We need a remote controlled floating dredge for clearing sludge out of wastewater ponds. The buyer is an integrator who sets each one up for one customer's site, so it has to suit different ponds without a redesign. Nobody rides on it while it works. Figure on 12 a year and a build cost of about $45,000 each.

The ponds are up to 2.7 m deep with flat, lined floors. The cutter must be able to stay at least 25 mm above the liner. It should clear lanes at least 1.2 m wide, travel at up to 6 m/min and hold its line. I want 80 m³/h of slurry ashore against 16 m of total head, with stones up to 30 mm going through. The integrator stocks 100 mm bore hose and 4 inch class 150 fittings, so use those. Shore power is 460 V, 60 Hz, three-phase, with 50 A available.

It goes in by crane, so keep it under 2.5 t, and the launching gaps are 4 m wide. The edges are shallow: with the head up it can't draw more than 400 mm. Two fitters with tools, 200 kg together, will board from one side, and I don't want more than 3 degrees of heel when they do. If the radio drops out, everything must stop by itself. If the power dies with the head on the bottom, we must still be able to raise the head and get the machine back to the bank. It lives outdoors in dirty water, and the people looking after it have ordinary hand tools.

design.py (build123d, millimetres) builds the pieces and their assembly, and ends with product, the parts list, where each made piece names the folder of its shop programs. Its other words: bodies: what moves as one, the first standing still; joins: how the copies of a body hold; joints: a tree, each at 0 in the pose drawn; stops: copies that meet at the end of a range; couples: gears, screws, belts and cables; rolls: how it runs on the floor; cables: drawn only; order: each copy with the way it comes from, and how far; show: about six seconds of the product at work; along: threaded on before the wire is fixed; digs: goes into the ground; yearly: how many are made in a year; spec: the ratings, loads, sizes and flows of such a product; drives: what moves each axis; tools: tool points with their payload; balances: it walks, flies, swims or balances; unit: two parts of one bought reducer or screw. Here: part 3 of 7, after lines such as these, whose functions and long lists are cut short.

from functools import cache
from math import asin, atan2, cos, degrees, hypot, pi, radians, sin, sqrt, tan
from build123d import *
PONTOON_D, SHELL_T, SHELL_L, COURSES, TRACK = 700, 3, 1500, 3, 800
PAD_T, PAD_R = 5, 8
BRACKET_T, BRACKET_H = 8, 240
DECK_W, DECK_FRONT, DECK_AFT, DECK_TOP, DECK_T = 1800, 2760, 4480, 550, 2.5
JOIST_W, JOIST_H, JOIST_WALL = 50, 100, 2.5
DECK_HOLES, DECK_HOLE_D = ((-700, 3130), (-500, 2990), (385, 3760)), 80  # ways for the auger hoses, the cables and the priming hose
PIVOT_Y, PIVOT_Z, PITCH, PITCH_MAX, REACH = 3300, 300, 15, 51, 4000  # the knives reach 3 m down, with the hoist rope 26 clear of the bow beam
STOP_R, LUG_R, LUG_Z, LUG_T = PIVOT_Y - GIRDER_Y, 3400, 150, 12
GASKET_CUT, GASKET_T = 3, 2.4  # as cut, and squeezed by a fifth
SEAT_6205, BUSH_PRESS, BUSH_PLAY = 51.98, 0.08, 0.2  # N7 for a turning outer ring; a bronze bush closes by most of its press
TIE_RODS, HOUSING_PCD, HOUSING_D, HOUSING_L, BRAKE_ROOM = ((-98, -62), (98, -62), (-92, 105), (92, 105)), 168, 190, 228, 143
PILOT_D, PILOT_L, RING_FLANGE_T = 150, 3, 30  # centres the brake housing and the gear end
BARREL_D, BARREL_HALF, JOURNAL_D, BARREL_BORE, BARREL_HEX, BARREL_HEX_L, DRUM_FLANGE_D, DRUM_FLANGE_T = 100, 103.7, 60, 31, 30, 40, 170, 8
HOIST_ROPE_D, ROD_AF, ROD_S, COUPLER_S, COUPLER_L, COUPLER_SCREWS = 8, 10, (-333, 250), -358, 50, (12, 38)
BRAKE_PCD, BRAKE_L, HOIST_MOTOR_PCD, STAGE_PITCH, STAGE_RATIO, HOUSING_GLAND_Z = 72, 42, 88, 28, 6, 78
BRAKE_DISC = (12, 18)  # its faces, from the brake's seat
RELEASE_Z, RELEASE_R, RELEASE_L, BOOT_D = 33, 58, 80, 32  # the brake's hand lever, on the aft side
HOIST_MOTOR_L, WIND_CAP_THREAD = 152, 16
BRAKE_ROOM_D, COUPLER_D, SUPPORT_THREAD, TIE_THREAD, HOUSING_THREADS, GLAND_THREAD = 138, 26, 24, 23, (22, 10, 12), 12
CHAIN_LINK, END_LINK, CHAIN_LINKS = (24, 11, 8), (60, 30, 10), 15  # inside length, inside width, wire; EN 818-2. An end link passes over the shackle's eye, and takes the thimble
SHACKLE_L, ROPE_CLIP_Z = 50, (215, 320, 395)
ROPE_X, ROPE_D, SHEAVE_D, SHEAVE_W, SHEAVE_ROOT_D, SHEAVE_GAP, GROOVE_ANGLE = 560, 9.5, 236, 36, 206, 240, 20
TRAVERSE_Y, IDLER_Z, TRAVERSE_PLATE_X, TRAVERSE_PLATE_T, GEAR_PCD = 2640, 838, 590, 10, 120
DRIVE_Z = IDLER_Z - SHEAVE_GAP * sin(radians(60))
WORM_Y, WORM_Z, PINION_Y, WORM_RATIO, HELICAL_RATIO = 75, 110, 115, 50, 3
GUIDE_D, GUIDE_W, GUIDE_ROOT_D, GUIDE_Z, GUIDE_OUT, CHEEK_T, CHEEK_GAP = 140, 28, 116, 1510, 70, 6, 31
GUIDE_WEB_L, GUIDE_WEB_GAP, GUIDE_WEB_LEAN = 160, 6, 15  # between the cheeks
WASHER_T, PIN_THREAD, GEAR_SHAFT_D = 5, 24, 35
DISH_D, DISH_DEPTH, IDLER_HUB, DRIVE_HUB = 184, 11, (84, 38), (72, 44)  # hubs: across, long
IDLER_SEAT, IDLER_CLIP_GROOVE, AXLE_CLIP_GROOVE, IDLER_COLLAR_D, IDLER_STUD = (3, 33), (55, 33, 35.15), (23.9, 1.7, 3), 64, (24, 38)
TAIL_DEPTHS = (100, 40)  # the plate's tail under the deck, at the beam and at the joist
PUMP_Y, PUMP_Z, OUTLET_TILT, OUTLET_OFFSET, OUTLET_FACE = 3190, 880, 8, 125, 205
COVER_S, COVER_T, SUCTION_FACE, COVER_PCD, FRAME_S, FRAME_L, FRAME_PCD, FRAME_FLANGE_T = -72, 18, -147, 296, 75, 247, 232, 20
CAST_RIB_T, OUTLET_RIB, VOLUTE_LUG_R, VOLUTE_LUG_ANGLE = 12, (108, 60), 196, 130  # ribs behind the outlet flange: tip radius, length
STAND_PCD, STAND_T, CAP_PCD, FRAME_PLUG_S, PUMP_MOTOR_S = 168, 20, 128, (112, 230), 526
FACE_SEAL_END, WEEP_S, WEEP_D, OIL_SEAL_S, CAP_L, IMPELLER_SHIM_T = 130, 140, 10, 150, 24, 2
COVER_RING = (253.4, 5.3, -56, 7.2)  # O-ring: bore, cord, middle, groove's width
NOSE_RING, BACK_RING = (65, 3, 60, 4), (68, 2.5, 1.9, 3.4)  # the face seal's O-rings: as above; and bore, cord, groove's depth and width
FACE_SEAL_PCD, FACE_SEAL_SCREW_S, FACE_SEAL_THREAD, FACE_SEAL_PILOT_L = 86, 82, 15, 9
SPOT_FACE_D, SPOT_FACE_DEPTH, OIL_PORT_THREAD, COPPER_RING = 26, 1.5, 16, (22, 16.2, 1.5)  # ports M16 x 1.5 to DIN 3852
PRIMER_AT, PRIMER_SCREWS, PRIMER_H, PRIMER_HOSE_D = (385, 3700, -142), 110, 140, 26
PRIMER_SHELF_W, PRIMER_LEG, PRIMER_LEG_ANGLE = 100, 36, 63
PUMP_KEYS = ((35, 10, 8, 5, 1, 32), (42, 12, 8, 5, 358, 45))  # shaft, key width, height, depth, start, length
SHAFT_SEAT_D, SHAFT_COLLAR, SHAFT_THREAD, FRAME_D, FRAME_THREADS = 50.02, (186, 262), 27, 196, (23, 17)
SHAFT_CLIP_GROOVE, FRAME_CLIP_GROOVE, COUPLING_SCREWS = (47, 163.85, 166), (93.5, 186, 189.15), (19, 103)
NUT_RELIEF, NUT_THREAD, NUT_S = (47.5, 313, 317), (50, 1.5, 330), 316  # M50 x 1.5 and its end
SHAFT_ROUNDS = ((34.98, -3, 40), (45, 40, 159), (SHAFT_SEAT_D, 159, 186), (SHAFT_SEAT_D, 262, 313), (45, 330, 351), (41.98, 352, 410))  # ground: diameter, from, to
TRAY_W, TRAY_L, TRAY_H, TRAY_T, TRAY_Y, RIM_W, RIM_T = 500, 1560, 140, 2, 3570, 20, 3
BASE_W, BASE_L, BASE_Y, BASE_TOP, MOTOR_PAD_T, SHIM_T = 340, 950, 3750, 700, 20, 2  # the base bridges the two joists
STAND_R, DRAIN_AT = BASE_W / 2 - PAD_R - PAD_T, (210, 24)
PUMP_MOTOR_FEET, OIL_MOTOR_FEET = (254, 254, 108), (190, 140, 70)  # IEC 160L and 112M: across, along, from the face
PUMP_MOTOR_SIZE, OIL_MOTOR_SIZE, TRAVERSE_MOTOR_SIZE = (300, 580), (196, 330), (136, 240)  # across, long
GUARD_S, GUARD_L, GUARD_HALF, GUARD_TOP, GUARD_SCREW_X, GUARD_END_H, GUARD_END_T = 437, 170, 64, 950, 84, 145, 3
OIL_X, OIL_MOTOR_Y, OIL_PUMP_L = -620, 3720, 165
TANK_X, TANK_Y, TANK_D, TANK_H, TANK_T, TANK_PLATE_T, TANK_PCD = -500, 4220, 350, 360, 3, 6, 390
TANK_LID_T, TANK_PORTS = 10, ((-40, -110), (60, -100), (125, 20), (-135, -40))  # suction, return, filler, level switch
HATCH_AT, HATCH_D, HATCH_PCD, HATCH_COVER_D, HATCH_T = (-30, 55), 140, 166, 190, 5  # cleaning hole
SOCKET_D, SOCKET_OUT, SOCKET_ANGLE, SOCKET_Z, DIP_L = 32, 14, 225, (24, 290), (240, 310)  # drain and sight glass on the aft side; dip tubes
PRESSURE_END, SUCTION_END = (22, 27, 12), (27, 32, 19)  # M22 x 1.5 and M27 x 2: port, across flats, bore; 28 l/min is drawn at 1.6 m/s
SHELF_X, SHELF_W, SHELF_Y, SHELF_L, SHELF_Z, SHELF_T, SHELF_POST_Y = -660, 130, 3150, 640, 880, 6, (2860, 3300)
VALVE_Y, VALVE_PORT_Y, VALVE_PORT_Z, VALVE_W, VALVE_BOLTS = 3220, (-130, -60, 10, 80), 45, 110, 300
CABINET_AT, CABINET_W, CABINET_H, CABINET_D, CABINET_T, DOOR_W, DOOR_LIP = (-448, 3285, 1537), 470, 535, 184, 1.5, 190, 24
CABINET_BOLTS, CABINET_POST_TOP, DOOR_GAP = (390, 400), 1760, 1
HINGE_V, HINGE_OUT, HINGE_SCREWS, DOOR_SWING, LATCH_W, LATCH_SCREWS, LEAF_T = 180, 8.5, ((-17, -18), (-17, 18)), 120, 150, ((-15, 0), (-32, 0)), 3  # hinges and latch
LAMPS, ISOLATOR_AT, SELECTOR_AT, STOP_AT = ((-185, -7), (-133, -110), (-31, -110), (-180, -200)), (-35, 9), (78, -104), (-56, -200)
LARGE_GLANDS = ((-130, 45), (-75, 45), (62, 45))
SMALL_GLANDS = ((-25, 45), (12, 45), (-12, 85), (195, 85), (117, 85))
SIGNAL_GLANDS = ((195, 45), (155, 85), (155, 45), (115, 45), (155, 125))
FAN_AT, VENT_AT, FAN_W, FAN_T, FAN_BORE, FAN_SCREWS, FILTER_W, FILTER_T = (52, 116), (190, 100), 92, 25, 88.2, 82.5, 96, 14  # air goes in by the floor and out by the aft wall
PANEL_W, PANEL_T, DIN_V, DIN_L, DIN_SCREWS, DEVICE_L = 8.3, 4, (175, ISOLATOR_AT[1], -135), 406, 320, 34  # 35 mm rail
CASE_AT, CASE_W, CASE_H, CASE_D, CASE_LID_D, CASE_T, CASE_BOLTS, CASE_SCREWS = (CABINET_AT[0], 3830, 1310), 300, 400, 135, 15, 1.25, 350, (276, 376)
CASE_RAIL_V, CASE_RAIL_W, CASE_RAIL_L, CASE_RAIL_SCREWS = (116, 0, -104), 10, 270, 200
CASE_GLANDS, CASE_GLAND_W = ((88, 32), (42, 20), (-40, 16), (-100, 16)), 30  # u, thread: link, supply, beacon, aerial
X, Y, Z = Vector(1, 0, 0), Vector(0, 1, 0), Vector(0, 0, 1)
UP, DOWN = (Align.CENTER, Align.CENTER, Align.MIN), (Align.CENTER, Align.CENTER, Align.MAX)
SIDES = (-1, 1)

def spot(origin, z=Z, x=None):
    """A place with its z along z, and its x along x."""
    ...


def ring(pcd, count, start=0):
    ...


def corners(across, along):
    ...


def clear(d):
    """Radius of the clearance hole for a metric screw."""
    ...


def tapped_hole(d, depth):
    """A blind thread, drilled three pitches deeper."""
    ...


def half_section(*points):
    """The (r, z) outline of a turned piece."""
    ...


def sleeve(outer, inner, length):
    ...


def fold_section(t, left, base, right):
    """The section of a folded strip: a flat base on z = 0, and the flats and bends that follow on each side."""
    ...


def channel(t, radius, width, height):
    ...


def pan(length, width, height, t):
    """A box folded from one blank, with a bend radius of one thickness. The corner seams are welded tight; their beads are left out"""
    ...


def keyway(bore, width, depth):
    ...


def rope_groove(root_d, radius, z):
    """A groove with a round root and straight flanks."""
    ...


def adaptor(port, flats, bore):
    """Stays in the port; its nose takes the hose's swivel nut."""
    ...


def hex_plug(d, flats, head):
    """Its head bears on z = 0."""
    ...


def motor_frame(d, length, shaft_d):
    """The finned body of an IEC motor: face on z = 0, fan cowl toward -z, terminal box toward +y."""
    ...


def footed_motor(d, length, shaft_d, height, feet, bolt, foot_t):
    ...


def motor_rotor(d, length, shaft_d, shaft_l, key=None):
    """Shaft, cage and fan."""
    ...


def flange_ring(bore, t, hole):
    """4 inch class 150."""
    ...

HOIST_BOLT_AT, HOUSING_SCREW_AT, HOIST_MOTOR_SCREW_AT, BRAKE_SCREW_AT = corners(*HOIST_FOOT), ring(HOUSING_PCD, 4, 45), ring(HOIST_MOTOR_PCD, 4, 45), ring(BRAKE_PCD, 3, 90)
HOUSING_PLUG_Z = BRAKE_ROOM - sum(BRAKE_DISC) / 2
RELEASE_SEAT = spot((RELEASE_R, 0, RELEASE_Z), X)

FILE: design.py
def make_brake_housing():
    """z = 0 bears on the support; the motor sits on the far end. Its screws go in from that end, so it comes off with the hoist in place."""
    r, room, pilot = HOUSING_D / 2, BRAKE_ROOM_D / 2, (PILOT_D - 0.06) / 2
    with BuildPart() as part:
        revolve(half_section((room + 1, -PILOT_L), (pilot - 0.5, -PILOT_L), (pilot, 0.5 - PILOT_L), (pilot, 0), (r - 1, 0), (r, 1), (r, BRAKE_ROOM - 3), (r - 3, BRAKE_ROOM), (75, BRAKE_ROOM), (75, BRAKE_ROOM + 32),
                             (52, HOUSING_L), (20.5, HOUSING_L), (20, HOUSING_L - 0.5), (20, BRAKE_ROOM), (room, BRAKE_ROOM), (room, 1 - PILOT_L)), Axis.Z)
        with Locations(*HOUSING_SCREW_AT):
            Hole(clear(8))
        with Locations((0, 0, BRAKE_ROOM)), Locations(*BRAKE_SCREW_AT):
            tapped_hole(4, HOUSING_THREADS[1])
        with Locations((0, 0, HOUSING_L)), Locations(*HOIST_MOTOR_SCREW_AT):
            tapped_hole(5, HOUSING_THREADS[2])
        with Locations(spot((r, 0, HOUSING_PLUG_Z), X)):
            Hole(8, 40)  # M16 plug over the brake's air gap, for the feeler gauge
        with Locations(spot((0, -r, HOUSING_GLAND_Z), Y)):
            Hole(8, GLAND_THREAD)  # M16 x 1.5 for the brake lead's gland
            Hole(7.25, 40)
        with Locations(spot((-r, 0, BRAKE_ROOM - RELEASE_Z), X)):
            Hole(BOOT_D / 2, 40)
    return part.part


def make_brake():
    """With the yoke of its hand release."""
    low, high = BRAKE_DISC[0] - 0.1, BRAKE_DISC[1] + 0.1
    with BuildPart() as part:
        with Locations((0, 0, RELEASE_Z - 5)):
            add(sleeve(93, 86, 10))
        split(bisect_by=Plane.YZ)
        revolve(half_section((14, 0), (43.5, 0), (43.5, BRAKE_L), (14, BRAKE_L), (14, high), (29.2, high), (29.2, low), (14, low)), Axis.Z)
        with Locations(RELEASE_SEAT):
            Cylinder(7, 16, align=DOWN)
            Hole(3, 12)
        with Locations(*BRAKE_SCREW_AT):
            Hole(clear(4))
    return part.part


def make_release_lever():
    """Screws into the yoke. It lifts the brake while it is held over, and springs back; that swing is not drawn"""
    with BuildPart() as part:
        with Locations((0, 0, RELEASE_L)):
            Cylinder(9, 28, align=DOWN)
        fillet(part.edges().filter_by(GeomType.CIRCLE), 4)
        Cylinder(4, RELEASE_L - 10, align=UP)
        Cylinder(3, 10, align=DOWN)
    return part.part


def make_lever_boot():
    """Its flange bears on z = 0"""
    r = BOOT_D / 2
    with BuildPart() as part:
        revolve(half_section((r - 3, -8), (r - 1, -8), (r + 0.4, -6), (r + 0.4, 0), (r + 3, 0), (r + 3, 2), (r - 2, 2), (6, 11), (6, 13), (4, 13), (4, 10), (r - 3, 0)), Axis.Z)
    return part.part


def rod_socket(depth):
    """The hexagon for the drive rod, with its lead-in."""
    with BuildPart() as part:
        with BuildSketch():
            RegularPolygon(ROD_AF / 2 + 0.05, 6, major_radius=False)
        extrude(amount=depth)
        Cone(ROD_AF / 2 + 3, ROD_AF / 2 - 1, 4, align=UP)
    return part.part


def make_brake_disc():
    low, high = BRAKE_DISC
    with BuildPart() as part:
        revolve(half_section((0, 4), (12, 4), (12, low), (29, low), (29, high), (12, high), (12, high + 6), (0, high + 6)), Axis.Z)
        with Locations((0, 0, 4)):
            add(rod_socket(high + 2), mode=Mode.SUBTRACT)
    return part.part


def make_hoist_motor():
    """Face on z = 0, body toward -z, terminals toward -y."""
    with BuildPart() as part:
        revolve(half_section((0, 3), (19.95, 3), (19.95, 0), (51, 0), (51, -8), (37, -8), (37, -136), (22, -146), (20, -HOIST_MOTOR_L), (0, -HOIST_MOTOR_L)), Axis.Z)
        with Locations((0, -52, -45)):
            Box(40, 40, 40)
        revolve(half_section((0, 3), (6.05, 3), (6.05, -10), (26.5, -10), (26.5, -122), (6.05, -122), (6.05, -138), (0, -138)), Axis.Z, mode=Mode.SUBTRACT)
        with Locations((0, 0, -HOIST_MOTOR_L)):
            Hole(10, WIND_CAP_THREAD)
        with Locations(*HOIST_MOTOR_SCREW_AT):
            Hole(clear(5), 8)
    return part.part


def make_hoist_motor_cap():
    with BuildPart() as part:
        revolve(half_section((37, -104), (39, -104), (39, -132), (37, -132)), Axis.Z)
    return part.part


def make_hoist_armature():
    """Without power the ladder is wound up by the socket in its tail, with a cordless driver: 1 N m, and 1800 turns from 3 m down."""
    with BuildPart() as part:
        revolve(half_section((0, 26), (6, 26), (6, -10.3), (20, -10.3), (26, -20), (26, -88), (20, -98), (15, -98), (15, -121.7), (6, -121.7), (6, -136), (0, -136)), Axis.Z)
        with BuildSketch():
            RegularPolygon(ROD_AF / 2, 6, major_radius=False)
        extrude(amount=51)
        with BuildSketch(part.faces().sort_by(Axis.Z)[0]):
            RegularPolygon(3, 6, major_radius=False)
        extrude(amount=-9, mode=Mode.SUBTRACT)
    return part.part


def make_drive_rod():
    with BuildPart() as part:
        with BuildSketch():
            RegularPolygon(ROD_AF / 2, 6, major_radius=False)
        extrude(amount=ROD_S[1] - ROD_S[0])
    return part.part


def make_rod_coupler():
    with BuildPart() as part:
        Cylinder(COUPLER_D / 2, COUPLER_L, align=UP)
        chamfer(part.edges().filter_by(GeomType.CIRCLE), 1)
        Hole(ROD_AF / 2 + 0.15)
        with BuildSketch():
            RegularPolygon(ROD_AF / 2 + 0.05, 6, major_radius=False)
        extrude(amount=COUPLER_L, mode=Mode.SUBTRACT)
        with Locations(*[spot((0, COUPLER_D / 2, z), Y) for z in COUPLER_SCREWS]):
            Hole(2.5, 10)
    return part.part


def make_ring_gear():
    """The gear end: ring gear and housing in one; its teeth are not drawn."""
    r, pilot = HOUSING_D / 2, (PILOT_D - 0.06) / 2
    with BuildPart() as part:
        revolve(half_section((63, -PILOT_L), (pilot - 0.5, -PILOT_L), (pilot, 0.5 - PILOT_L), (pilot, 0), (r, 0), (r, RING_FLANGE_T), (r - 12, RING_FLANGE_T + 6), (r - 12, 100), (r - 26, 114), (30, 114), (26, 126),
                             (0, 126), (0, 99.3), (63, 99.3)), Axis.Z)
        with Locations((0, 0, 126)), Locations(*HOUSING_SCREW_AT):
            CounterBoreHole(clear(8), 7.5, 126 - RING_FLANGE_T)
    return part.part


def planet_stage():
    """Two cheeks and three planets, z 0 to 26."""
    with BuildPart() as part:
        add(sleeve(112, 14, 4))
        with Locations((0, 0, 4)), PolarLocations(37.85, 3):
            Cylinder(25.1, 18, align=UP)
        with Locations((0, 0, 22)):
            add(sleeve(112, 27, 4))
    return part.part


def make_planet_carrier():
    with BuildPart() as part:
        add(planet_stage())
        with Locations((0, 0, 4.3 - STAGE_PITCH)):
            add(sleeve(25.2, 14, STAGE_PITCH - 4.3))
    return part.part


def make_output_carrier():
    with BuildPart() as part:
        add(planet_stage())
        with BuildSketch():
            RegularPolygon(BARREL_HEX / 2 - 0.05, 6, major_radius=False)
            Circle(7, mode=Mode.SUBTRACT)
        extrude(amount=-44)
        with Locations((0, 0, -6.8)):
            add(sleeve(50, 14, 6.8))
    return part.part


def make_sun_pinion():
    with BuildPart() as part:
        Cylinder(12.6, 32.7, align=UP)
        add(rod_socket(26.7), mode=Mode.SUBTRACT)
    return part.part


def make_shackle():
    """The pin lies along x."""
    with BuildPart() as part:
        with BuildLine(Plane.XZ):
            Line((-14, 0), (-14, SHACKLE_L - 9))
            ThreePointArc((-14, SHACKLE_L - 9), (0, SHACKLE_L + 5), (14, SHACKLE_L - 9))
            Line((14, SHACKLE_L - 9), (14, 0))
        with BuildSketch():
            with Locations((-14, 0)):
                Circle(5)
        sweep()
        with Locations(*[spot((s * 19.5, 0, 0), s * X) for s in SIDES]):
            Cylinder(12, 19.3 - LUG_T / 2, align=DOWN)
        with Locations(spot((0, 0, 0), X)):
            Hole(6)
    return part.part


def make_shackle_pin():
    with BuildPart() as part:
        Cylinder(6, 39, align=DOWN)
        Cylinder(10, 8, align=UP)
    return part.part


def oval_link(length, width, wire):
    """A closed link in the YZ plane, whose inside runs from z = 0 to length."""
    with BuildPart() as part:
        with BuildSketch(Plane.YZ):
            with Locations((0, length / 2)):
                SlotOverall(length + 2 * wire, width + 2 * wire, rotation=90)
                SlotOverall(length, width, rotation=90, mode=Mode.SUBTRACT)
        extrude(amount=wire / 2, both=True)
        fillet(part.edges().filter_by(lambda e: abs(e.center().X) > wire / 4), 0.4 * wire)
    return part.part


def make_hoist_chain():
    """Hanging taut, with a large welded link at each end. The links are drawn bedded into each other"""
    links = [END_LINK, *[CHAIN_LINK] * CHAIN_LINKS, END_LINK]
    with BuildPart() as part:
        for k, (length, width, wire) in enumerate(links):
            with Locations(Pos(0, 0, sum(link[0] for link in links[:k]) + 0.5) * Rot(0, 0, 90 * k)):
                add(oval_link(length - 1, width, wire))
    return part.part


def make_rope_eye():
    """The rope's end, turned back round a thimble."""
    with BuildPart() as part:
        add(oval_link(70, 30, HOIST_ROPE_D))
        with Locations(*[(0, s * (HOIST_ROPE_D / 2 - 0.2), 74) for s in SIDES]):
            Cylinder(HOIST_ROPE_D / 2, ROPE_CLIP_Z[-1] - 50, align=UP)
    return part.part


def make_rope_clip():
    with BuildPart() as part:
        with BuildSketch():
            RectangleRounded(26, 30, 6)
            with Locations(*[(s * 8, -20) for s in SIDES]):
                Rectangle(6, 30)
            SlotOverall(2 * HOIST_ROPE_D - 0.4, HOIST_ROPE_D, rotation=90, mode=Mode.SUBTRACT)
        extrude(amount=14)
    return part.part


# Traverse

IDLER_AT = [(s * SHEAVE_GAP / 2, IDLER_Z - DRIVE_Z) for s in SIDES]
GEAR_BOLT_AT = ring(GEAR_PCD, 4, 45)
SHEAVE_S = ROPE_X - SHEAVE_W / 2 - TRAVERSE_PLATE_X - TRAVERSE_PLATE_T


def make_traverse_plate():
    """Its origin is on the drive shaft. The slot takes the deck's edge, and the tail carries the rope's moment on to the joist."""
    edge, deck, end = DECK_FRONT - TRAVERSE_Y, DECK_TOP - DRIVE_Z, PIVOT_Y + JOIST_W / 2 + 10 - TRAVERSE_Y
    under, (deep, shallow) = deck - DECK_T - JOIST_H - 0.1, TAIL_DEPTHS
    with BuildPart() as part:
        with BuildSketch():
            Polygon((edge, deck), (edge + 70, deck), (edge + 70, 260), (-240, 260), (-240, 0), (edge - 50, under - deep), (edge + JOIST_W, under - deep), (end, under - shallow), (end, under), (edge, under), align=None)
            fillet(vertices().group_by(Axis.Y)[-1].sort_by(Axis.X)[-1], 40)
        extrude(amount=TRAVERSE_PLATE_T)
        Hole(25)
        with Locations(*GEAR_BOLT_AT):
            Hole(clear(10))
        with Locations(*IDLER_AT):
            Hole(IDLER_STUD[0] / 2 + 0.25)
    return part.part


def make_traverse_gusset():
    with BuildPart() as part:
        with BuildSketch():
            Polygon((0, 0), (100, 0), (100, 140), (20, 300), (0, 300), align=None)
        extrude(amount=BRACKET_T)
    return part.part


def sheave_outline(hub_d, hub_l):
    r = SHEAVE_D / 2
    return (r - 1, 0), (r, 1), (r, SHEAVE_W - 1), (r - 1, SHEAVE_W), (hub_d / 2, SHEAVE_W), (hub_d / 2, hub_l - 1), (hub_d / 2 - 1, hub_l)


DRIVE_GROOVE, IDLER_GROOVE, GUIDE_GROOVE = (SHEAVE_ROOT_D - 3, 4, SHEAVE_W / 2), (SHEAVE_ROOT_D, 5.1, SHEAVE_W / 2), (GUIDE_ROOT_D, 5.1, GUIDE_W / 2)  # the drive's groove wedges the rope


def dished(blank, hub_d):
    """Both faces are sunk between hub and rim."""
    with BuildPart() as part:
        add(blank)
        with Locations((0, 0, 0), (0, 0, SHEAVE_W - DISH_DEPTH)):
            add(sleeve(DISH_D, hub_d, DISH_DEPTH), mode=Mode.SUBTRACT)
    return part.part


def drive_blank():
    r, length = GEAR_SHAFT_D / 2, DRIVE_HUB[1]
    with BuildPart() as part:
        revolve(half_section((r + 1, 0), *sheave_outline(*DRIVE_HUB), (r + 1, length), (r, length - 1), (r, 1)), Axis.Z)
        revolve(rope_groove(*DRIVE_GROOVE), Axis.Z, mode=Mode.SUBTRACT)
        extrude(keyway(GEAR_SHAFT_D, 10, 3.3), length, mode=Mode.SUBTRACT)
    return part.part


def make_drive_sheave():
    return dished(drive_blank(), DRIVE_HUB[0])


def idler_blank():
    """Takes two 6205 bearings, one each side of the rope, and a DIN 472 circlip."""
    r, (groove_d, start, end), length = SEAT_6205 / 2, IDLER_CLIP_GROOVE, IDLER_HUB[1]
    with BuildPart() as part:
        revolve(half_section((22, 0), *sheave_outline(*IDLER_HUB), (r + 0.5, length), (r, length - 0.5), (r, end), (groove_d / 2, end), (groove_d / 2, start), (r, start), (r, IDLER_SEAT[0]), (22, IDLER_SEAT[0])), Axis.Z)
        revolve(rope_groove(*IDLER_GROOVE), Axis.Z, mode=Mode.SUBTRACT)
    return part.part


def make_idler_sheave():
    return dished(idler_blank(), IDLER_HUB[0])


def headed_pin(d, length, head_d):
    """The head bears on z = 0; the far end is tapped M12."""
    r = d / 2
    with BuildPart() as part:
        revolve(half_section((0, -5), (head_d / 2 - 1, -5), (head_d / 2, -4), (head_d / 2, 0), (r, 0), (r, length - 1), (r - 0.7, length), (0, length)), Axis.Z)
        with Locations((0, 0, length)):
            tapped_hole(12, PIN_THREAD)
    return part.part


def make_idler_axle():
    """Drawn from the sheave's outer face. An M24 nut draws its wide collar against the plate."""
    r, collar, shoulder, face, (d, length) = 12.495, IDLER_COLLAR_D / 2, IDLER_SEAT[1], -SHEAVE_S - TRAVERSE_PLATE_T, IDLER_STUD
    groove_d, start, end = AXLE_CLIP_GROOVE
    with BuildPart() as part:
        revolve(half_section((0, -1), (r - 0.7, -1), (r, 0), (r, shoulder), (16, shoulder), (16, shoulder + 1.5), (22, shoulder + 3), (22, IDLER_HUB[1] + 1.5), (collar, IDLER_HUB[1] + 1.5), (collar, face),
                             (d / 2, face), (d / 2, face + length - 2), (d / 2 - 2, face + length), (0, face + length)), Axis.Z)
        with Locations((0, 0, start)):
            add(sleeve(2 * r + 1, groove_d, end - start), mode=Mode.SUBTRACT)
    return part.part


def make_end_washer():
    return sleeve(48, 13, WASHER_T)

def make_gear_case():
    """Output flange on z = 0; the worm and the motor lie along x."""
    with BuildPart() as part:
        with BuildSketch(Plane.XY.offset(WORM_Z - 55)):
            with Locations((0, 18)):
                RectangleRounded(172, 196, 30)
        extrude(amount=110)
        with BuildSketch(Plane.YZ.offset(80)):
            with Locations((WORM_Y + 22, WORM_Z)):
                SlotOverall(150, 110)
        extrude(amount=56)
        revolve(half_section((0, 0), (75, 0), (75, 15), (45, 15), (45, 60), (0, 60)), Axis.Z)
        revolve(half_section((0, 0), (21.05, 0), (21.05, WORM_Z - 20.3), (66, WORM_Z - 20.3), (66, WORM_Z + 20.3), (21.05, WORM_Z + 20.3), (21.05, WORM_Z + 48), (0, WORM_Z + 48)), Axis.Z, mode=Mode.SUBTRACT)
        with Locations(spot((-76, WORM_Y, WORM_Z), X)):
            Cylinder(12.35, 176, align=UP, mode=Mode.SUBTRACT)
        with Locations(spot((99.7, WORM_Y, WORM_Z), X)):
            Cylinder(32, 22, align=UP, mode=Mode.SUBTRACT)
        with Locations(spot((98, PINION_Y, WORM_Z), X)):
            Cylinder(12, 40, align=UP, mode=Mode.SUBTRACT)
        with Locations(*GEAR_BOLT_AT):
            Hole(5, 15)
    return part.part


def make_worm_wheel():
    """With its keyed output shaft; the teeth are not drawn."""
    with BuildPart() as part:
        revolve(half_section((0, SHEAVE_S + 1), (16.5, SHEAVE_S + 1), (17.5, SHEAVE_S + 2), (17.5, SHEAVE_S + 44), (21, SHEAVE_S + 44), (21, WORM_Z - 20), (62.5, WORM_Z - 20), (62.5, WORM_Z + 20),
                             (21, WORM_Z + 20), (21, WORM_Z + 46), (0, WORM_Z + 46)), Axis.Z)
        with Locations((17.5, 0, SHEAVE_S + 23)):
            Box(6, 10, 36)
        with Locations((0, 0, SHEAVE_S + 1)):
            Hole(6, 26)
    return part.part


def make_worm_shaft():
    with BuildPart() as part:
        revolve(half_section((0, -75.7), (12.3, -75.7), (12.3, 100), (30, 100), (30, 121.4), (0, 121.4)), Axis.Z)
    return part.part


def make_traverse_motor():
    return motor_frame(*TRAVERSE_MOTOR_SIZE, 19.6)


def make_traverse_rotor():
    return motor_rotor(*TRAVERSE_MOTOR_SIZE, 19.6, 36)


def make_guide_cheek():
    """x = 0 lies on the arch's face; the origin is level with the pin."""
    with BuildPart() as part:
        with BuildSketch():
            with Locations((GUIDE_OUT, 0)):
                Circle(52)
            with Locations((0, 190)):
                Rectangle(22, 62, align=(Align.MIN, Align.MIN))
            make_hull()
        extrude(amount=CHEEK_T)
        with Locations((GUIDE_OUT, 0)):
            Hole(10.15)
    return part.part


def make_guide_web():
    """Joins the cheeks into an I section against the rope's side pull, and its end keeps the rope in the groove. Its origin is on the pin"""
    with BuildPart() as part:
        with Locations((GUIDE_D / 2 + GUIDE_WEB_GAP + GUIDE_WEB_L / 2, 0)):
            Box(GUIDE_WEB_L, CHEEK_GAP, CHEEK_T, align=UP)
    return part.part


def make_guide_sheave():
    r = GUIDE_D / 2
    with BuildPart() as part:
        revolve(half_section((13.5, 0), (r - 1, 0), (r, 1), (r, GUIDE_W - 1), (r - 1, GUIDE_W), (13.5, GUIDE_W), (13, GUIDE_W - 0.5), (13, 0.5)), Axis.Z)
        revolve(rope_groove(*GUIDE_GROOVE), Axis.Z, mode=Mode.SUBTRACT)
    return part.part


def make_guide_bush():
    return sleeve(26.04, 20, CHEEK_GAP - 1)  # r7 outside, as sold


def make_guide_pin():
    return headed_pin(19.94, CHEEK_GAP + 2 * CHEEK_T, 30)


# Pump

COVER_BOLT_AT, FRAME_BOLT_AT, STAND_BOLT_AT, CAP_SCREW_AT = ring(COVER_PCD, 8, 22.5), ring(FRAME_PCD, 6), ring(STAND_PCD, 6), ring(CAP_PCD, 4, 45)
FRAME_END = FRAME_S + FRAME_L
FRAME_FILLERS, FRAME_DRAINS = ([spot((0, side * (FRAME_D / 2 - SPOT_FACE_DEPTH), s), side * Y, X) for s in FRAME_PLUG_S] for side in (1, -1))
SEAL_SCREW_AT = ring(FACE_SEAL_PCD, 4, 45)
FRAME_WEEP, PRIMING_PORT = spot((0, -FRAME_D / 2, WEEP_S), -Y), spot((-50, 206, 0), Y, Z)
PRIMER_OUT = DECK_HOLES[2][1] - PRIMER_AT[1]
PRIMER_BEND_X = TRACK - (PONTOON_D / 2 + 2 * SHELF_T + (PRIMER_AT[2] - SHELF_T) * cos(radians(PRIMER_LEG_ANGLE))) / sin(radians(PRIMER_LEG_ANGLE))
PRIMER_FOLD = (SHELF_T, [], 2 * (PRIMER_BEND_X - PRIMER_AT[0]), [(-PRIMER_LEG_ANGLE, SHELF_T), PRIMER_LEG])


def cast_rib(root_r, tip_r, length):
    """A gusset under a flange, whose back is z = 0."""
    with BuildPart() as part:
        extrude(half_section((root_r, 0), (tip_r, 0), (root_r, -length)), CAST_RIB_T / 2, both=True)
    return part.part


def make_volute():
    with BuildPart() as part:
        with Locations((-8, 10, 0)):
            Cylinder(176, 124)
        fillet(part.edges().filter_by(GeomType.CIRCLE), 30)
        revolve(half_section((0, COVER_S), (162, COVER_S), (162, 0), (130, 0), (130, FRAME_S), (0, FRAME_S)), Axis.Z)
        with Locations(spot((0, OUTLET_OFFSET, 0), X, Y)):
            Cylinder(60, OUTLET_FACE, align=UP)
            with Locations((0, 0, OUTLET_FACE - 22)), PolarLocations(0, 3, -90, 270):
                add(cast_rib(58, *OUTLET_RIB))
            with Locations((0, 0, OUTLET_FACE - 22)):
                add(flange_ring(100, 22, 16))
            Cylinder(50, OUTLET_FACE, align=UP, mode=Mode.SUBTRACT)
        with Locations(Rot(0, 0, VOLUTE_LUG_ANGLE)), Locations((VOLUTE_LUG_R, 0)):
            Cylinder(30, 20)  # lifting lug
            with Locations((8, 0)):
                Hole(10)
        with Locations(PRIMING_PORT):
            Cylinder(24, 36, align=DOWN)
            CounterBoreHole(10, 13.5, 13, 60)
        with Locations((-8, 10, 0)):
            Cylinder(154, 84, mode=Mode.SUBTRACT)
        revolve(half_section((0, COVER_S), (131, COVER_S), (131, 0), (35, 0), (35, FRAME_S - 6), (36, FRAME_S - 3), (65, FRAME_S - 3), (65, FRAME_S), (0, FRAME_S)), Axis.Z, mode=Mode.SUBTRACT)
        with Locations(*[(x, y, COVER_S) for x, y in COVER_BOLT_AT], *[(x, y, FRAME_S) for x, y in VOLUTE_BOLT_AT]):
            Hole(6, 19)
    return part.part


VOLUTE_BOLT_AT = ring(FRAME_PCD, 6, -OUTLET_TILT)


def make_suction_cover():
    with BuildPart() as part:
        revolve(half_section((50, -42), (130.8, -42), (130.8, COVER_S), (162, COVER_S), (162, COVER_S - COVER_T), (126, COVER_S - COVER_T), (70, COVER_S - 36), (70, SUCTION_FACE + 22), (50, SUCTION_FACE + 22)), Axis.Z)
        with Locations((0, 0, SUCTION_FACE)):
            add(flange_ring(100, 22, 16))
        with Locations(*COVER_BOLT_AT):
            Hole(clear(12))
        bore, _, middle, width = COVER_RING
        with Locations((0, 0, middle - width / 2)):
            add(sleeve(COVER_PCD, bore, width), mode=Mode.SUBTRACT)
    return part.part


def o_ring(bore, cord):
    with BuildPart() as part:
        Torus((bore + cord) / 2, cord / 2)
    return part.part


def make_cover_ring():
    return o_ring(*COVER_RING[:2])


def make_nose_ring():
    return o_ring(*NOSE_RING[:2])


def make_back_ring():
    return o_ring(*BACK_RING[:2])


def make_priming_valve():
    """A non-return valve with an elbow for the hose, drawn shut"""
    with BuildPart() as part:
        add(hex_plug(27, 32, 12))
        Cylinder(15, 42, align=UP)
        with Locations(spot((0, 0, 28), X)):
            Cylinder(PRIMER_HOSE_D / 2 - 1, 60, align=UP)
    return part.part


def make_priming_pump():
    """Draws through the slots round its foot."""
    with BuildPart() as part:
        revolve(half_section((0, 0), (45, 0), (45, 70), (38, 76), (38, PRIMER_H - 8), (30, PRIMER_H), (0, PRIMER_H)), Axis.Z)
        with BuildSketch():
            SlotCenterToCenter(PRIMER_SCREWS, 20)
        extrude(amount=6)
        with Locations((0, PRIMER_OUT, 40)):
            Cylinder(PRIMER_HOSE_D / 2 - 1, 70, align=UP)
            with Locations((0, -12, 12)):
                Box(20, 24, 20)
        with Locations((0, 0, 20)), PolarLocations(45, 16):
            Box(8, 5, 20, mode=Mode.SUBTRACT)
        with Locations(*[(s * PRIMER_SCREWS / 2, 0) for s in SIDES]):
            Hole(clear(6))
    return part.part


def make_priming_shelf():
    """Its origin is under the pump."""
    with BuildPart() as part:
        extrude(fold_section(*PRIMER_FOLD), PRIMER_SHELF_W / 2, both=True)
        with Locations(*[(s * PRIMER_SCREWS / 2, 0) for s in SIDES]):
            Hole(3, 2 * SHELF_T)
    return part.part


def make_impeller():
    """Open, with four vanes curved back."""
    with BuildPart() as part:
        with BuildSketch(mode=Mode.PRIVATE) as vane:
            with BuildLine():
                ThreePointArc((48, 0), (70, 52), (42, 112))
            trace(line_width=11)
        with BuildSketch(Plane.XY.offset(-41)):
            with PolarLocations(0, 4):
                add(vane.sketch)
        extrude(amount=68)
        revolve(half_section((0, -4), (28, -4), (34, 26), (125, 26), (125, 38), (0, 38)), Axis.Z)
        extrude(keyway(35, 10, 3.3), 40, both=True, mode=Mode.SUBTRACT)
    return part.part


def make_seal_housing():
    """Centred in the frame and screwed to its shoulder. One O-ring seals its nose in the volute, one its back on the shoulder; the cross hole lets the oil to the faces."""
    front, pilot = FRAME_S - 2, FACE_SEAL_END - FACE_SEAL_PILOT_L
    with BuildPart() as part:
        revolve(half_section((31, 46), (34, 46), (34.85, 47), (34.85, front), (51, front), (51, pilot), (54.95, pilot), (54.95, FACE_SEAL_END - 1), (54, FACE_SEAL_END), (31, FACE_SEAL_END)), Axis.Z)
        bore, cord, middle, width = NOSE_RING
        with Locations((0, 0, middle - width / 2)):
            add(sleeve(bore + 2 * cord, bore, width), mode=Mode.SUBTRACT)
        bore, _, depth, width = BACK_RING
        with Locations((0, 0, FACE_SEAL_END - depth)):
            add(sleeve(bore + 2 * width, bore, depth), mode=Mode.SUBTRACT)
        with Locations(*[spot((x, y, front), -Z) for x, y in SEAL_SCREW_AT]):
            CounterBoreHole(clear(6), 5.5, FACE_SEAL_SCREW_S - front)
        with Locations(spot((0, 0, FRAME_PLUG_S[0]), Y)):
            Hole(4)
    return part.part


def make_seal_sleeve():
    return sleeve(61.8, 44.95, FACE_SEAL_END - 49)


def make_bearing_frame():
    """Seal chamber, drained gap, lip seal, NU210 seat and 7310 seat, in the pump's s. Both end faces are bedded in flange sealant; each oil chamber has a filler and a drain."""
    flange = FRAME_S + FRAME_FLANGE_T
    with BuildPart() as part:
        revolve(half_section((55, FRAME_S - 3), (64.45, FRAME_S - 3), (64.95, FRAME_S - 2.5), (64.95, FRAME_S), (129, FRAME_S), (130, FRAME_S + 1), (130, flange - 1), (129, flange), (FRAME_D / 2, flange),
                             (FRAME_D / 2, FRAME_END - 1), (FRAME_D / 2 - 1, FRAME_END), (56, FRAME_END), (55, FRAME_END - 1), (55, 262), (49, 262), (49, 200), (44.99, 196), (44.99, 166), (38, 166),
                             (38, 162), (27, 162), (27, OIL_SEAL_S + 8), (31, OIL_SEAL_S + 8), (31, FACE_SEAL_END + 1), (32, FACE_SEAL_END), (55, FACE_SEAL_END)), Axis.Z)
        groove_d, start, end = FRAME_CLIP_GROOVE
        with Locations((0, 0, start)):
            Cylinder(groove_d / 2, end - start, align=UP, mode=Mode.SUBTRACT)
        with Locations(*FRAME_BOLT_AT):
            Hole(clear(12), flange)
        with Locations((0, 0, FRAME_END)):
            with Locations(*STAND_BOLT_AT):
                tapped_hole(12, FRAME_THREADS[0])
            with Locations(*CAP_SCREW_AT):
                tapped_hole(8, FRAME_THREADS[1])
        with Locations((0, 0, FACE_SEAL_END)), Locations(*SEAL_SCREW_AT):
            tapped_hole(6, FACE_SEAL_THREAD)
        with Locations(*FRAME_FILLERS, *FRAME_DRAINS):
            Cylinder(SPOT_FACE_D / 2, 2 * SPOT_FACE_DEPTH, align=UP, mode=Mode.SUBTRACT)
            Hole(8, OIL_PORT_THREAD)
            Hole(7.25, 60)
        with Locations(FRAME_WEEP):
            Hole(WEEP_D / 2, 72)
    return part.part


def make_seal_oiler():
    """Keeps the seal chamber full, and shows a leak by its level."""
    with BuildPart() as part:
        add(hex_plug(16, 22, 8))
        revolve(half_section((0, 8), (6, 8), (6, 36), (20, 40), (20, 78), (16, 82), (0, 82)), Axis.Z)
    return part.part


def make_frame_breather():
    with BuildPart() as part:
        add(hex_plug(16, 22, 8))
        revolve(half_section((0, 8), (6, 8), (6, 14), (13, 14), (13, 22), (9, 26), (0, 26)), Axis.Z)
    return part.part


def make_level_gauge():
    """A banjo with its own outer sealing ring and a drain plug under the frame, and a glass that rises beside it."""
    with BuildPart() as part:
        add(hex_plug(16, 22, 26))
        Cylinder(7, 32, align=UP)
        with Locations(spot((0, 0, 14), X)):
            Cylinder(6, 118, align=UP)
        with Locations((118, 0, 22)):
            Cylinder(9, 110, align=DOWN)
    return part.part


def make_copper_ring():
    return sleeve(*COPPER_RING)


def make_shaft_nut():
    d = NUT_THREAD[0]
    with BuildPart() as part:
        revolve(half_section((d / 2, 0), (30, 0), (35, 3), (35, 12), (d / 2, 12)), Axis.Z)
        with PolarLocations(35, 4):
            Box(5, 6, 30, mode=Mode.SUBTRACT)
    return part.part


def make_impeller_shim():
    """More of them set the worn vanes back to 1 from the cover."""
    return sleeve(45, 35.1, IMPELLER_SHIM_T)


def make_bearing_cap():
    """z = 0 bears on the frame. Takes a 45 x 62 lip seal."""
    with BuildPart() as part:
        revolve(half_section((48, -6), (54.45, -6), (54.95, -5.5), (54.95, 0), (73, 0), (73, CAP_L - 1), (72, CAP_L), (31.5, CAP_L), (31, CAP_L - 0.5), (31, CAP_L - 8), (25, CAP_L - 8), (25, 10), (48, 10)), Axis.Z)
        with Locations(*CAP_SCREW_AT):
            Hole(clear(8))
    return part.part


def make_pump_shaft():
    impeller, seal, r, _, _, coupling = (d / 2 for d, *_ in SHAFT_ROUNDS)
    front, rear = SHAFT_COLLAR
    shoulder, nut, nut_end = SHAFT_ROUNDS[0][2], NUT_THREAD[0] / 2, NUT_THREAD[2]
    with BuildPart() as part:
        revolve(half_section((0, -3), (impeller - 1, -3), (impeller, -2), (impeller, shoulder), (seal - 1, shoulder), (seal, shoulder + 2), (seal, 159), (r - 0.7, 159), (r, 161), (r, front), (30, front), (30, rear), (r, rear),
                             (r, NUT_S), (nut, NUT_S), (nut, nut_end - 1), (nut - 1, nut_end), (seal, nut_end), (seal, 350), (seal - 0.7, 352), (coupling, 352), (coupling, 409), (coupling - 1, 410), (3 * tan(radians(30)), 410), (0, 407)), Axis.Z)
        for d, start, end in (SHAFT_CLIP_GROOVE, NUT_RELIEF):
            with Locations((0, 0, start)):
                add(sleeve(2 * r + 1, d, end - start), mode=Mode.SUBTRACT)
        with Locations((0, 0, -3)):
            tapped_hole(12, SHAFT_THREAD)
        for shaft, width, _, depth, start, length in PUMP_KEYS:
            with BuildSketch(Plane((shaft / 2 - depth, 0, start + length / 2), x_dir=Z, z_dir=X)):
                SlotOverall(length, width)
            extrude(amount=depth, mode=Mode.SUBTRACT)
    return part.part


def make_jaw_coupling():
    with BuildPart() as part:
        revolve(half_section((0, 0), (38, 0), (38, 38), (48, 38), (48, 58), (46, 58), (46, 64), (48, 64), (48, 84), (38, 84), (38, 122), (0, 122)), Axis.Z)
        extrude(keyway(42, 12, 3.3), 122, mode=Mode.SUBTRACT)
        with Locations(*COUPLING_SCREW_AT):
            Hole(4, 20)
    return part.part


def make_pump_motor():
    return footed_motor(*PUMP_MOTOR_SIZE, 42, 160, PUMP_MOTOR_FEET, 12, 20)


def make_pump_rotor():
    return motor_rotor(*PUMP_MOTOR_SIZE, 42, 110, 12)


def make_pump_stand():
    with BuildPart() as part:
        with BuildSketch():
            Circle(FRAME_D / 2 + 10)
            Rectangle(2 * STAND_R, PUMP_Z - BASE_TOP, align=(Align.CENTER, Align.MAX))
            make_hull()
        extrude(amount=STAND_T)
        Hole(73.25)
        with Locations(*STAND_BOLT_AT):
            Hole(clear(12))
    return part.part


def make_stand_gusset():
    """Takes the overhung pump's moment down to the base's legs."""
    with BuildPart() as part:
        with BuildSketch():
            Polygon((0, 0), (170, 0), (170, 20), (20, 170), (0, 170), align=None)
        extrude(amount=BRACKET_T)
    return part.part


BASE_FOLD = channel(PAD_T, PAD_R, BASE_W, BASE_TOP - DECK_TOP - TRAY_T)
COUPLING_SCREW_AT = [spot((0, 38, s), Y) for s in COUPLING_SCREWS]
GUARD_LEG = [(90, 44), GUARD_TOP - BASE_TOP - 46 - 4, (-90, 2), 32]
GUARD_FOLD = (2, GUARD_LEG, 2 * (GUARD_HALF - 46), GUARD_LEG)


def make_pump_tray():
    with BuildPart() as part:
        add(pan(TRAY_W, TRAY_L, TRAY_H, TRAY_T))
        with Locations(spot((DRAIN_AT[0], TRAY_L / 2, DRAIN_AT[1]), Y)):
            Hole(10, 2 * TRAY_T)  # lets the rain out
    return part.part


SIDE_RIM_L, END_RIM_L = TRAY_L, TRAY_W - 2 * RIM_W


def rim_bar(length):
    with BuildPart() as part:
        Box(RIM_W, RIM_T, length, align=UP)
    return part.part


def make_side_rim():
    return rim_bar(SIDE_RIM_L)


def make_end_rim():
    return rim_bar(END_RIM_L)


def make_pump_base():
    with BuildPart() as part:
        extrude(fold_section(*BASE_FOLD), BASE_L / 2, both=True)
        with Locations(*[(s * GUARD_SCREW_X, PUMP_Y + GUARD_S - BASE_Y) for s in SIDES]):
            Hole(2.5)
    return part.part


def motor_pad(pitch, bolt, t):
    with BuildPart() as part:
        with BuildSketch():
            RectangleRounded(60, pitch + 80, 6)
        extrude(amount=t)
        with Locations(*[(0, s * pitch / 2) for s in SIDES]):
            Hole(bolt / 2)
    return part.part


def make_pump_motor_pad():
    return motor_pad(PUMP_MOTOR_FEET[1], 12, MOTOR_PAD_T - SHIM_T)


def make_motor_shim():
    """A pack, made up to line the motor up with the pump."""
    with BuildPart() as part:
        with BuildSketch():
            RectangleRounded(50, 50, 3)
            with Locations((-25, 0)):
                SlotOverall(63, 13, mode=Mode.SUBTRACT)
        extrude(amount=SHIM_T)
    return part.part


def make_oil_motor_pad():
    return motor_pad(OIL_MOTOR_FEET[1], 10, MOTOR_PAD_T)


def make_coupling_guard():
    with BuildPart() as part:
        extrude(fold_section(*GUARD_FOLD), GUARD_L / 2, both=True)
        with Locations(*[(s * GUARD_SCREW_X, 0) for s in SIDES]):
            Hole(clear(5))
    return part.part


def make_guard_end():
    """Shuts the guard under the motor's shaft"""
    with BuildPart() as part:
        with BuildSketch():
            Rectangle(2 * GUARD_HALF - 8, GUARD_END_H, align=(Align.CENTER, Align.MIN))
            fillet(vertices().group_by(Axis.Y)[-1], 6)
        extrude(amount=GUARD_END_T)
    return part.part


# Oil unit

OIL_PUMP_BOLT_AT = ring(215, 4, 45)  # IEC 112 flange B5
OIL_PUMP_PORTS = [spot((0, 48, 135), Y), spot((44, 0, 135), X)]
VALVE_PORTS = [spot((-VALVE_W / 2, y, VALVE_PORT_Z), -X) for y in VALVE_PORT_Y]
TANK_SOCKETS = [Pos(0, z, 0) * Rot(0, SOCKET_ANGLE, 0) * Pos(0, 0, TANK_D / 2) for z in SOCKET_Z]  # on the shell
HATCH_SCREW_AT = ring(HATCH_PCD, 6)


def make_oil_motor():
    with BuildPart() as part:
        add(footed_motor(*OIL_MOTOR_SIZE, 28, 112, OIL_MOTOR_FEET, 10, 14))
        with BuildSketch():
            Circle(124)
            Circle(20, mode=Mode.SUBTRACT)
        extrude(amount=-15)
        with Locations(*OIL_PUMP_BOLT_AT):
            Hole(6, 15)
    return part.part


def make_oil_rotor():
    return motor_rotor(*OIL_MOTOR_SIZE, 28, 60, 8)


def make_oil_pump():
    """A gear pump on its bell housing."""
    with BuildPart() as part:
        revolve(half_section((78, 0), (124, 0), (124, 15), (88, 15), (66, 105), (0, 105), (0, 92), (58, 92)), Axis.Z)
        with BuildSketch(Plane.XY.offset(105)):
            with Locations((0, -12)):
                RectangleRounded(88, 120, 14)
        extrude(amount=OIL_PUMP_L - 95)
        revolve(half_section((0, 90), (9.05, 90), (9.05, 119.7), (20.2, 119.7), (20.2, 150.3), (0, 150.3)), Axis.Z, mode=Mode.SUBTRACT)
        for port, (d, *_) in zip(OIL_PUMP_PORTS, (SUCTION_END, PRESSURE_END)):
            with Locations(port):
                Hole(d / 2, 13)
        with Locations(*OIL_PUMP_BOLT_AT):
            Hole(clear(12))
    return part.part


def make_oil_pump_shaft():
    """With its gear and its keyed coupling."""
    with BuildPart() as part:
        revolve(half_section((0, 12), (28, 12), (28, 86), (9, 86), (9, 120), (20, 120), (20, 150), (0, 150)), Axis.Z)
        extrude(keyway(28, 8, 3.3), 62, mode=Mode.SUBTRACT)
    return part.part


def make_tank_shell():
    with BuildPart() as part:
        with BuildSketch(Plane.XZ):
            Circle(TANK_D / 2)
            Circle(TANK_D / 2 - TANK_T, mode=Mode.SUBTRACT)
        extrude(amount=-TANK_H)
        with Locations(*TANK_SOCKETS):
            Hole(SOCKET_D / 2, 10)
    return part.part


def make_tank_bottom():
    with BuildPart() as part:
        with BuildSketch():
            Circle(TANK_D / 2 + 6)
            with PolarLocations(TANK_PCD / 2 - 12, 4):
                SlotOverall(56, 34)
        extrude(amount=TANK_PLATE_T)
        with Locations(*ring(TANK_PCD, 4)):
            Hole(clear(10))
    return part.part


def make_tank_lid():
    with BuildPart() as part:
        Cylinder(TANK_D / 2 + 6, TANK_LID_T, align=UP)
        with Locations(TANK_PORTS[0]):
            Hole(SUCTION_END[0] / 2)
        with Locations(*TANK_PORTS[1:]):
            Hole(PRESSURE_END[0] / 2)
        with Locations(HATCH_AT):
            Hole(HATCH_D / 2)
            with Locations(*HATCH_SCREW_AT):
                Hole(3)
    return part.part


def hatch_plate(bore, t):
    with BuildPart() as part:
        add(sleeve(HATCH_COVER_D, bore, t))
        with Locations(*HATCH_SCREW_AT):
            Hole(clear(6))
    return part.part


def make_hatch_cover():
    return hatch_plate(0, HATCH_T)


def make_hatch_gasket():
    return hatch_plate(HATCH_D, GASKET_CUT)


def make_tank_socket():
    """Its mouth is z = 0."""
    with BuildPart() as part:
        Cylinder(SOCKET_D / 2 - 0.1, SOCKET_OUT + 6, align=DOWN)
        Hole(PRESSURE_END[0] / 2)
    return part.part


def make_drain_plug():
    return hex_plug(22, 27, 8)


def make_sight_glass():
    with BuildPart() as part:
        add(hex_plug(22, 27, 8))
        with Locations((0, 0, 8)):
            Hole(9, 2)
    return part.part


def make_level_switch():
    with BuildPart() as part:
        add(hex_plug(22, 27, 30))
        Cylinder(4, 170, align=DOWN)
        with Locations((0, 0, -130)):
            Cylinder(9, 30, align=DOWN)
    return part.part


def make_suction_strainer():
    """z = 0 is the dip tube's end; its mesh is not drawn"""
    with BuildPart() as part:
        revolve(half_section((11, 12), (16, 12), (16, 0), (32, 0), (32, -95), (0, -95), (0, -93), (30, -93), (30, -2), (9.5, -2), (9.5, 0), (11, 0)), Axis.Z)
        with Locations((0, 0, -48)), PolarLocations(31, 12):
            Box(6, 9, 70, mode=Mode.SUBTRACT)
    return part.part


def dip_end(port, flats, bore, length):
    """An adaptor whose tube reaches down into the oil."""
    with BuildPart() as part:
        add(adaptor(port, flats, bore))
        with Locations((0, 0, -length)):
            add(sleeve(bore + 3, bore, length - 10))
    return part.part


def make_suction_dip():
    return dip_end(*SUCTION_END, DIP_L[0])


def make_return_dip():
    return dip_end(*PRESSURE_END, DIP_L[1])


def make_filler_cap():
    with BuildPart() as part:
        revolve(half_section((0, -12), (11, -12), (11, 0), (30, 0), (30, 22), (22, 28), (0, 28)), Axis.Z)
    return part.part


def make_valve_block():
    """Reversing valve with its two coils, relief valves, filter and gauge on one manifold."""
    with BuildPart() as part:
        Box(VALVE_W, VALVE_BOLTS + 60, 76, align=UP)
        with Locations((0, -125, 76)):
            Box(70, 70, 62, align=UP)
        with Locations(spot((0, -125, 108), X)):
            Cylinder(26, 220)
        with Locations(*[(0, y, 76) for y in (50, 100)]):
            Cylinder(15, 64, align=UP)
        with Locations((10, 150, 76)):
            Cylinder(34, 130, align=UP)
        with Locations(spot((-24, 150, 170), -X)):
            Cylinder(32, 40)
        with Locations(*VALVE_PORTS):
            Hole(11, 14)
        with Locations(*[(0, s * VALVE_BOLTS / 2, 0) for s in SIDES]):
            Hole(5, 18)
    return part.part


# Cabinet

HINGE_AT = [spot((CABINET_W / 2 + HINGE_OUT, s * HINGE_V, DOOR_W - DOOR_LIP), -Y, X) for s in SIDES]  # x points away from the wall, y out of the door
LATCH_AT = spot((-CABINET_W / 2 - HINGE_OUT, 0, LATCH_W), Y, -X)
DOOR_SCREW_AT = [place * spot((-HINGE_OUT, y, z), X) for place, screws in (*[(hinge, HINGE_SCREWS) for hinge in HINGE_AT], (LATCH_AT, LATCH_SCREWS)) for y, z in screws]
LARGE_GLAND_AT, SMALL_GLAND_AT, SIGNAL_GLAND_AT = ([spot((u, -CABINET_H / 2, w), -Y) for u, w in glands] for glands in (LARGE_GLANDS, SMALL_GLANDS, SIGNAL_GLANDS))
VENTS = [spot((FAN_AT[0], -CABINET_H / 2, FAN_AT[1]), -Y, X), spot((-CABINET_W / 2, *VENT_AT), -X, Z)]
VENT_SCREW_AT = [vent * Pos(x, y, 0) for vent in VENTS for x, y in corners(FAN_SCREWS, FAN_SCREWS)]
CASE_GLAND_AT, CASE_BOLT_AT = [spot((u, -CASE_H / 2, CASE_GLAND_W), -Y) for u, _ in CASE_GLANDS], [(0, s * CASE_BOLTS / 2) for s in SIDES]
CASE_RAIL_SCREW_AT = [(s * CASE_RAIL_SCREWS / 2, v) for v in CASE_RAIL_V for s in SIDES]
CABINET_STUD, DOOR_STUD = spot((-70, -CABINET_H / 2, 110), Y), (150, -200)  # earth studs
DOOR_HOLES = (*LAMPS, ISOLATOR_AT, SELECTOR_AT, STOP_AT)
DOOR_SIZE = (CABINET_W + 2 * (CABINET_T + DOOR_GAP), CABINET_H + 2 * (CABINET_T + DOOR_GAP), DOOR_LIP, CABINET_T)
DIN_SCREW_AT = [(s * DIN_SCREWS / 2, v) for v in DIN_V for s in SIDES]
DIN_W = PANEL_W + PANEL_T


def make_cabinet():
    with BuildPart() as part:
        add(pan(CABINET_W, CABINET_H, CABINET_D, CABINET_T))
        with Locations(*corners(*CABINET_BOLTS)):
            Hole(clear(8), 3)
        for places, d in ((DOOR_SCREW_AT, 8.75), (LARGE_GLAND_AT, 32.5), (SMALL_GLAND_AT, 20.5), (SIGNAL_GLAND_AT, 16.3), (VENTS, FAN_BORE), (VENT_SCREW_AT, 2 * clear(4)), ([CABINET_STUD], 6)):
            with Locations(*places):
                Hole(d / 2, 3)
    return part.part


def make_door():
    """Drawn from inside, so u is mirrored."""
    with BuildPart() as part:
        add(pan(*DOOR_SIZE))
        with Locations(*[(-u, v) for u, v in DOOR_HOLES]):
            Hole(11.15, 3)
        with Locations((-DOOR_STUD[0], DOOR_STUD[1])):
            Hole(3, 3)
    return part.part


def make_door_gasket():
    with BuildPart() as part:
        with BuildSketch():
            Rectangle(CABINET_W + 2 * DOOR_GAP - 0.2, CABINET_H + 2 * DOOR_GAP - 0.2)
            Rectangle(CABINET_W - 21, CABINET_H - 21, mode=Mode.SUBTRACT)
        extrude(amount=DOOR_W - CABINET_T - CABINET_D + 2.5)
    return part.part


def block(x, y, z):
    """A box between limits."""
    with Locations((x[0], y[0], z[0])):
        Box(x[1] - x[0], y[1] - y[0], z[1] - z[0], align=Align.MIN)


def make_hinge_base():
    """The pin lies along z; the bar across the knuckles stops the door."""
    with BuildPart() as part:
        block((-HINGE_OUT, LEAF_T - HINGE_OUT), (-28, -1), (-30, 30))
        for z in ((-30, -15.2), (15.2, 30)):
            block((-HINGE_OUT, 0), (-5, -1), z)
            with Locations((0, 0, z[0])):
                Cylinder(5, z[1] - z[0], align=UP)
            with Locations(Rot(0, 0, -DOOR_SWING)):
                block((-3, 2), (0, 12), z)
        with Locations(Rot(0, 0, -DOOR_SWING)):
            block((-3, 2), (6, 12), (-30, 30))
        Cylinder(2.5, 60)
        with Locations(*[spot((-HINGE_OUT, y, z), X) for y, z in HINGE_SCREWS]):
            Hole(clear(6), LEAF_T)
    return part.part


def make_hinge_leaf():
    with BuildPart() as part:
        Cylinder(5, 30)
        block((CABINET_T + DOOR_GAP - HINGE_OUT, -3), (0, 20), (-15, 15))
        Hole(2.55)
    return part.part


def make_latch_base():
    """The pin lies along z."""
    with BuildPart() as part:
        block((-HINGE_OUT, LEAF_T - HINGE_OUT), (-40, 6), (-12, 12))
        for z in ((-10.2, -8.2), (8.2, 10.2)):
            block((-HINGE_OUT, 8), (-6, 6), z)
        block((5, 8), (-4, -1), (-10.2, 10.2))
        Cylinder(2, 20)
        with Locations(*[spot((-HINGE_OUT, y, z), X) for y, z in LATCH_SCREWS]):
            Hole(clear(6), LEAF_T)
    return part.part


def make_latch_hook():
    """Draws the door down on its gasket; its toggle and spring are not drawn"""
    face = DOOR_W - LATCH_W
    with BuildPart() as part:
        Cylinder(4.5, 16)
        block((-2, 1), (0, face), (-8, 8))
        block((-16, 10), (face, face + LEAF_T), (-8, 8))
        Hole(2.05)
    return part.part


def make_mounting_panel():
    with BuildPart() as part:
        with BuildSketch():
            RectangleRounded(CABINET_W - 40, CABINET_H - 70, 6)
        extrude(amount=PANEL_T)
        with Locations(*corners(*CABINET_BOLTS)):
            Hole(clear(8))
        with Locations(*DIN_SCREW_AT):
            Hole(2)
    return part.part


def top_hat_rail(length, screws):
    with BuildPart() as part:
        with BuildSketch(Plane.YZ):
            Polygon((0, 0), (13.5, 0), (13.5, 6.5), (17.5, 6.5), (17.5, 7.5), (12.5, 7.5), (12.5, 1), (0, 1), align=None)
            mirror(about=Plane.YZ)
        extrude(amount=length / 2, both=True)
        with Locations(*[(s * screws / 2, 0) for s in SIDES]):
            Hole(clear(4))
    return part.part


def make_din_rail():
    return top_hat_rail(DIN_L, DIN_SCREWS)


def make_box_rail():
    return top_hat_rail(CASE_RAIL_L, CASE_RAIL_SCREWS)
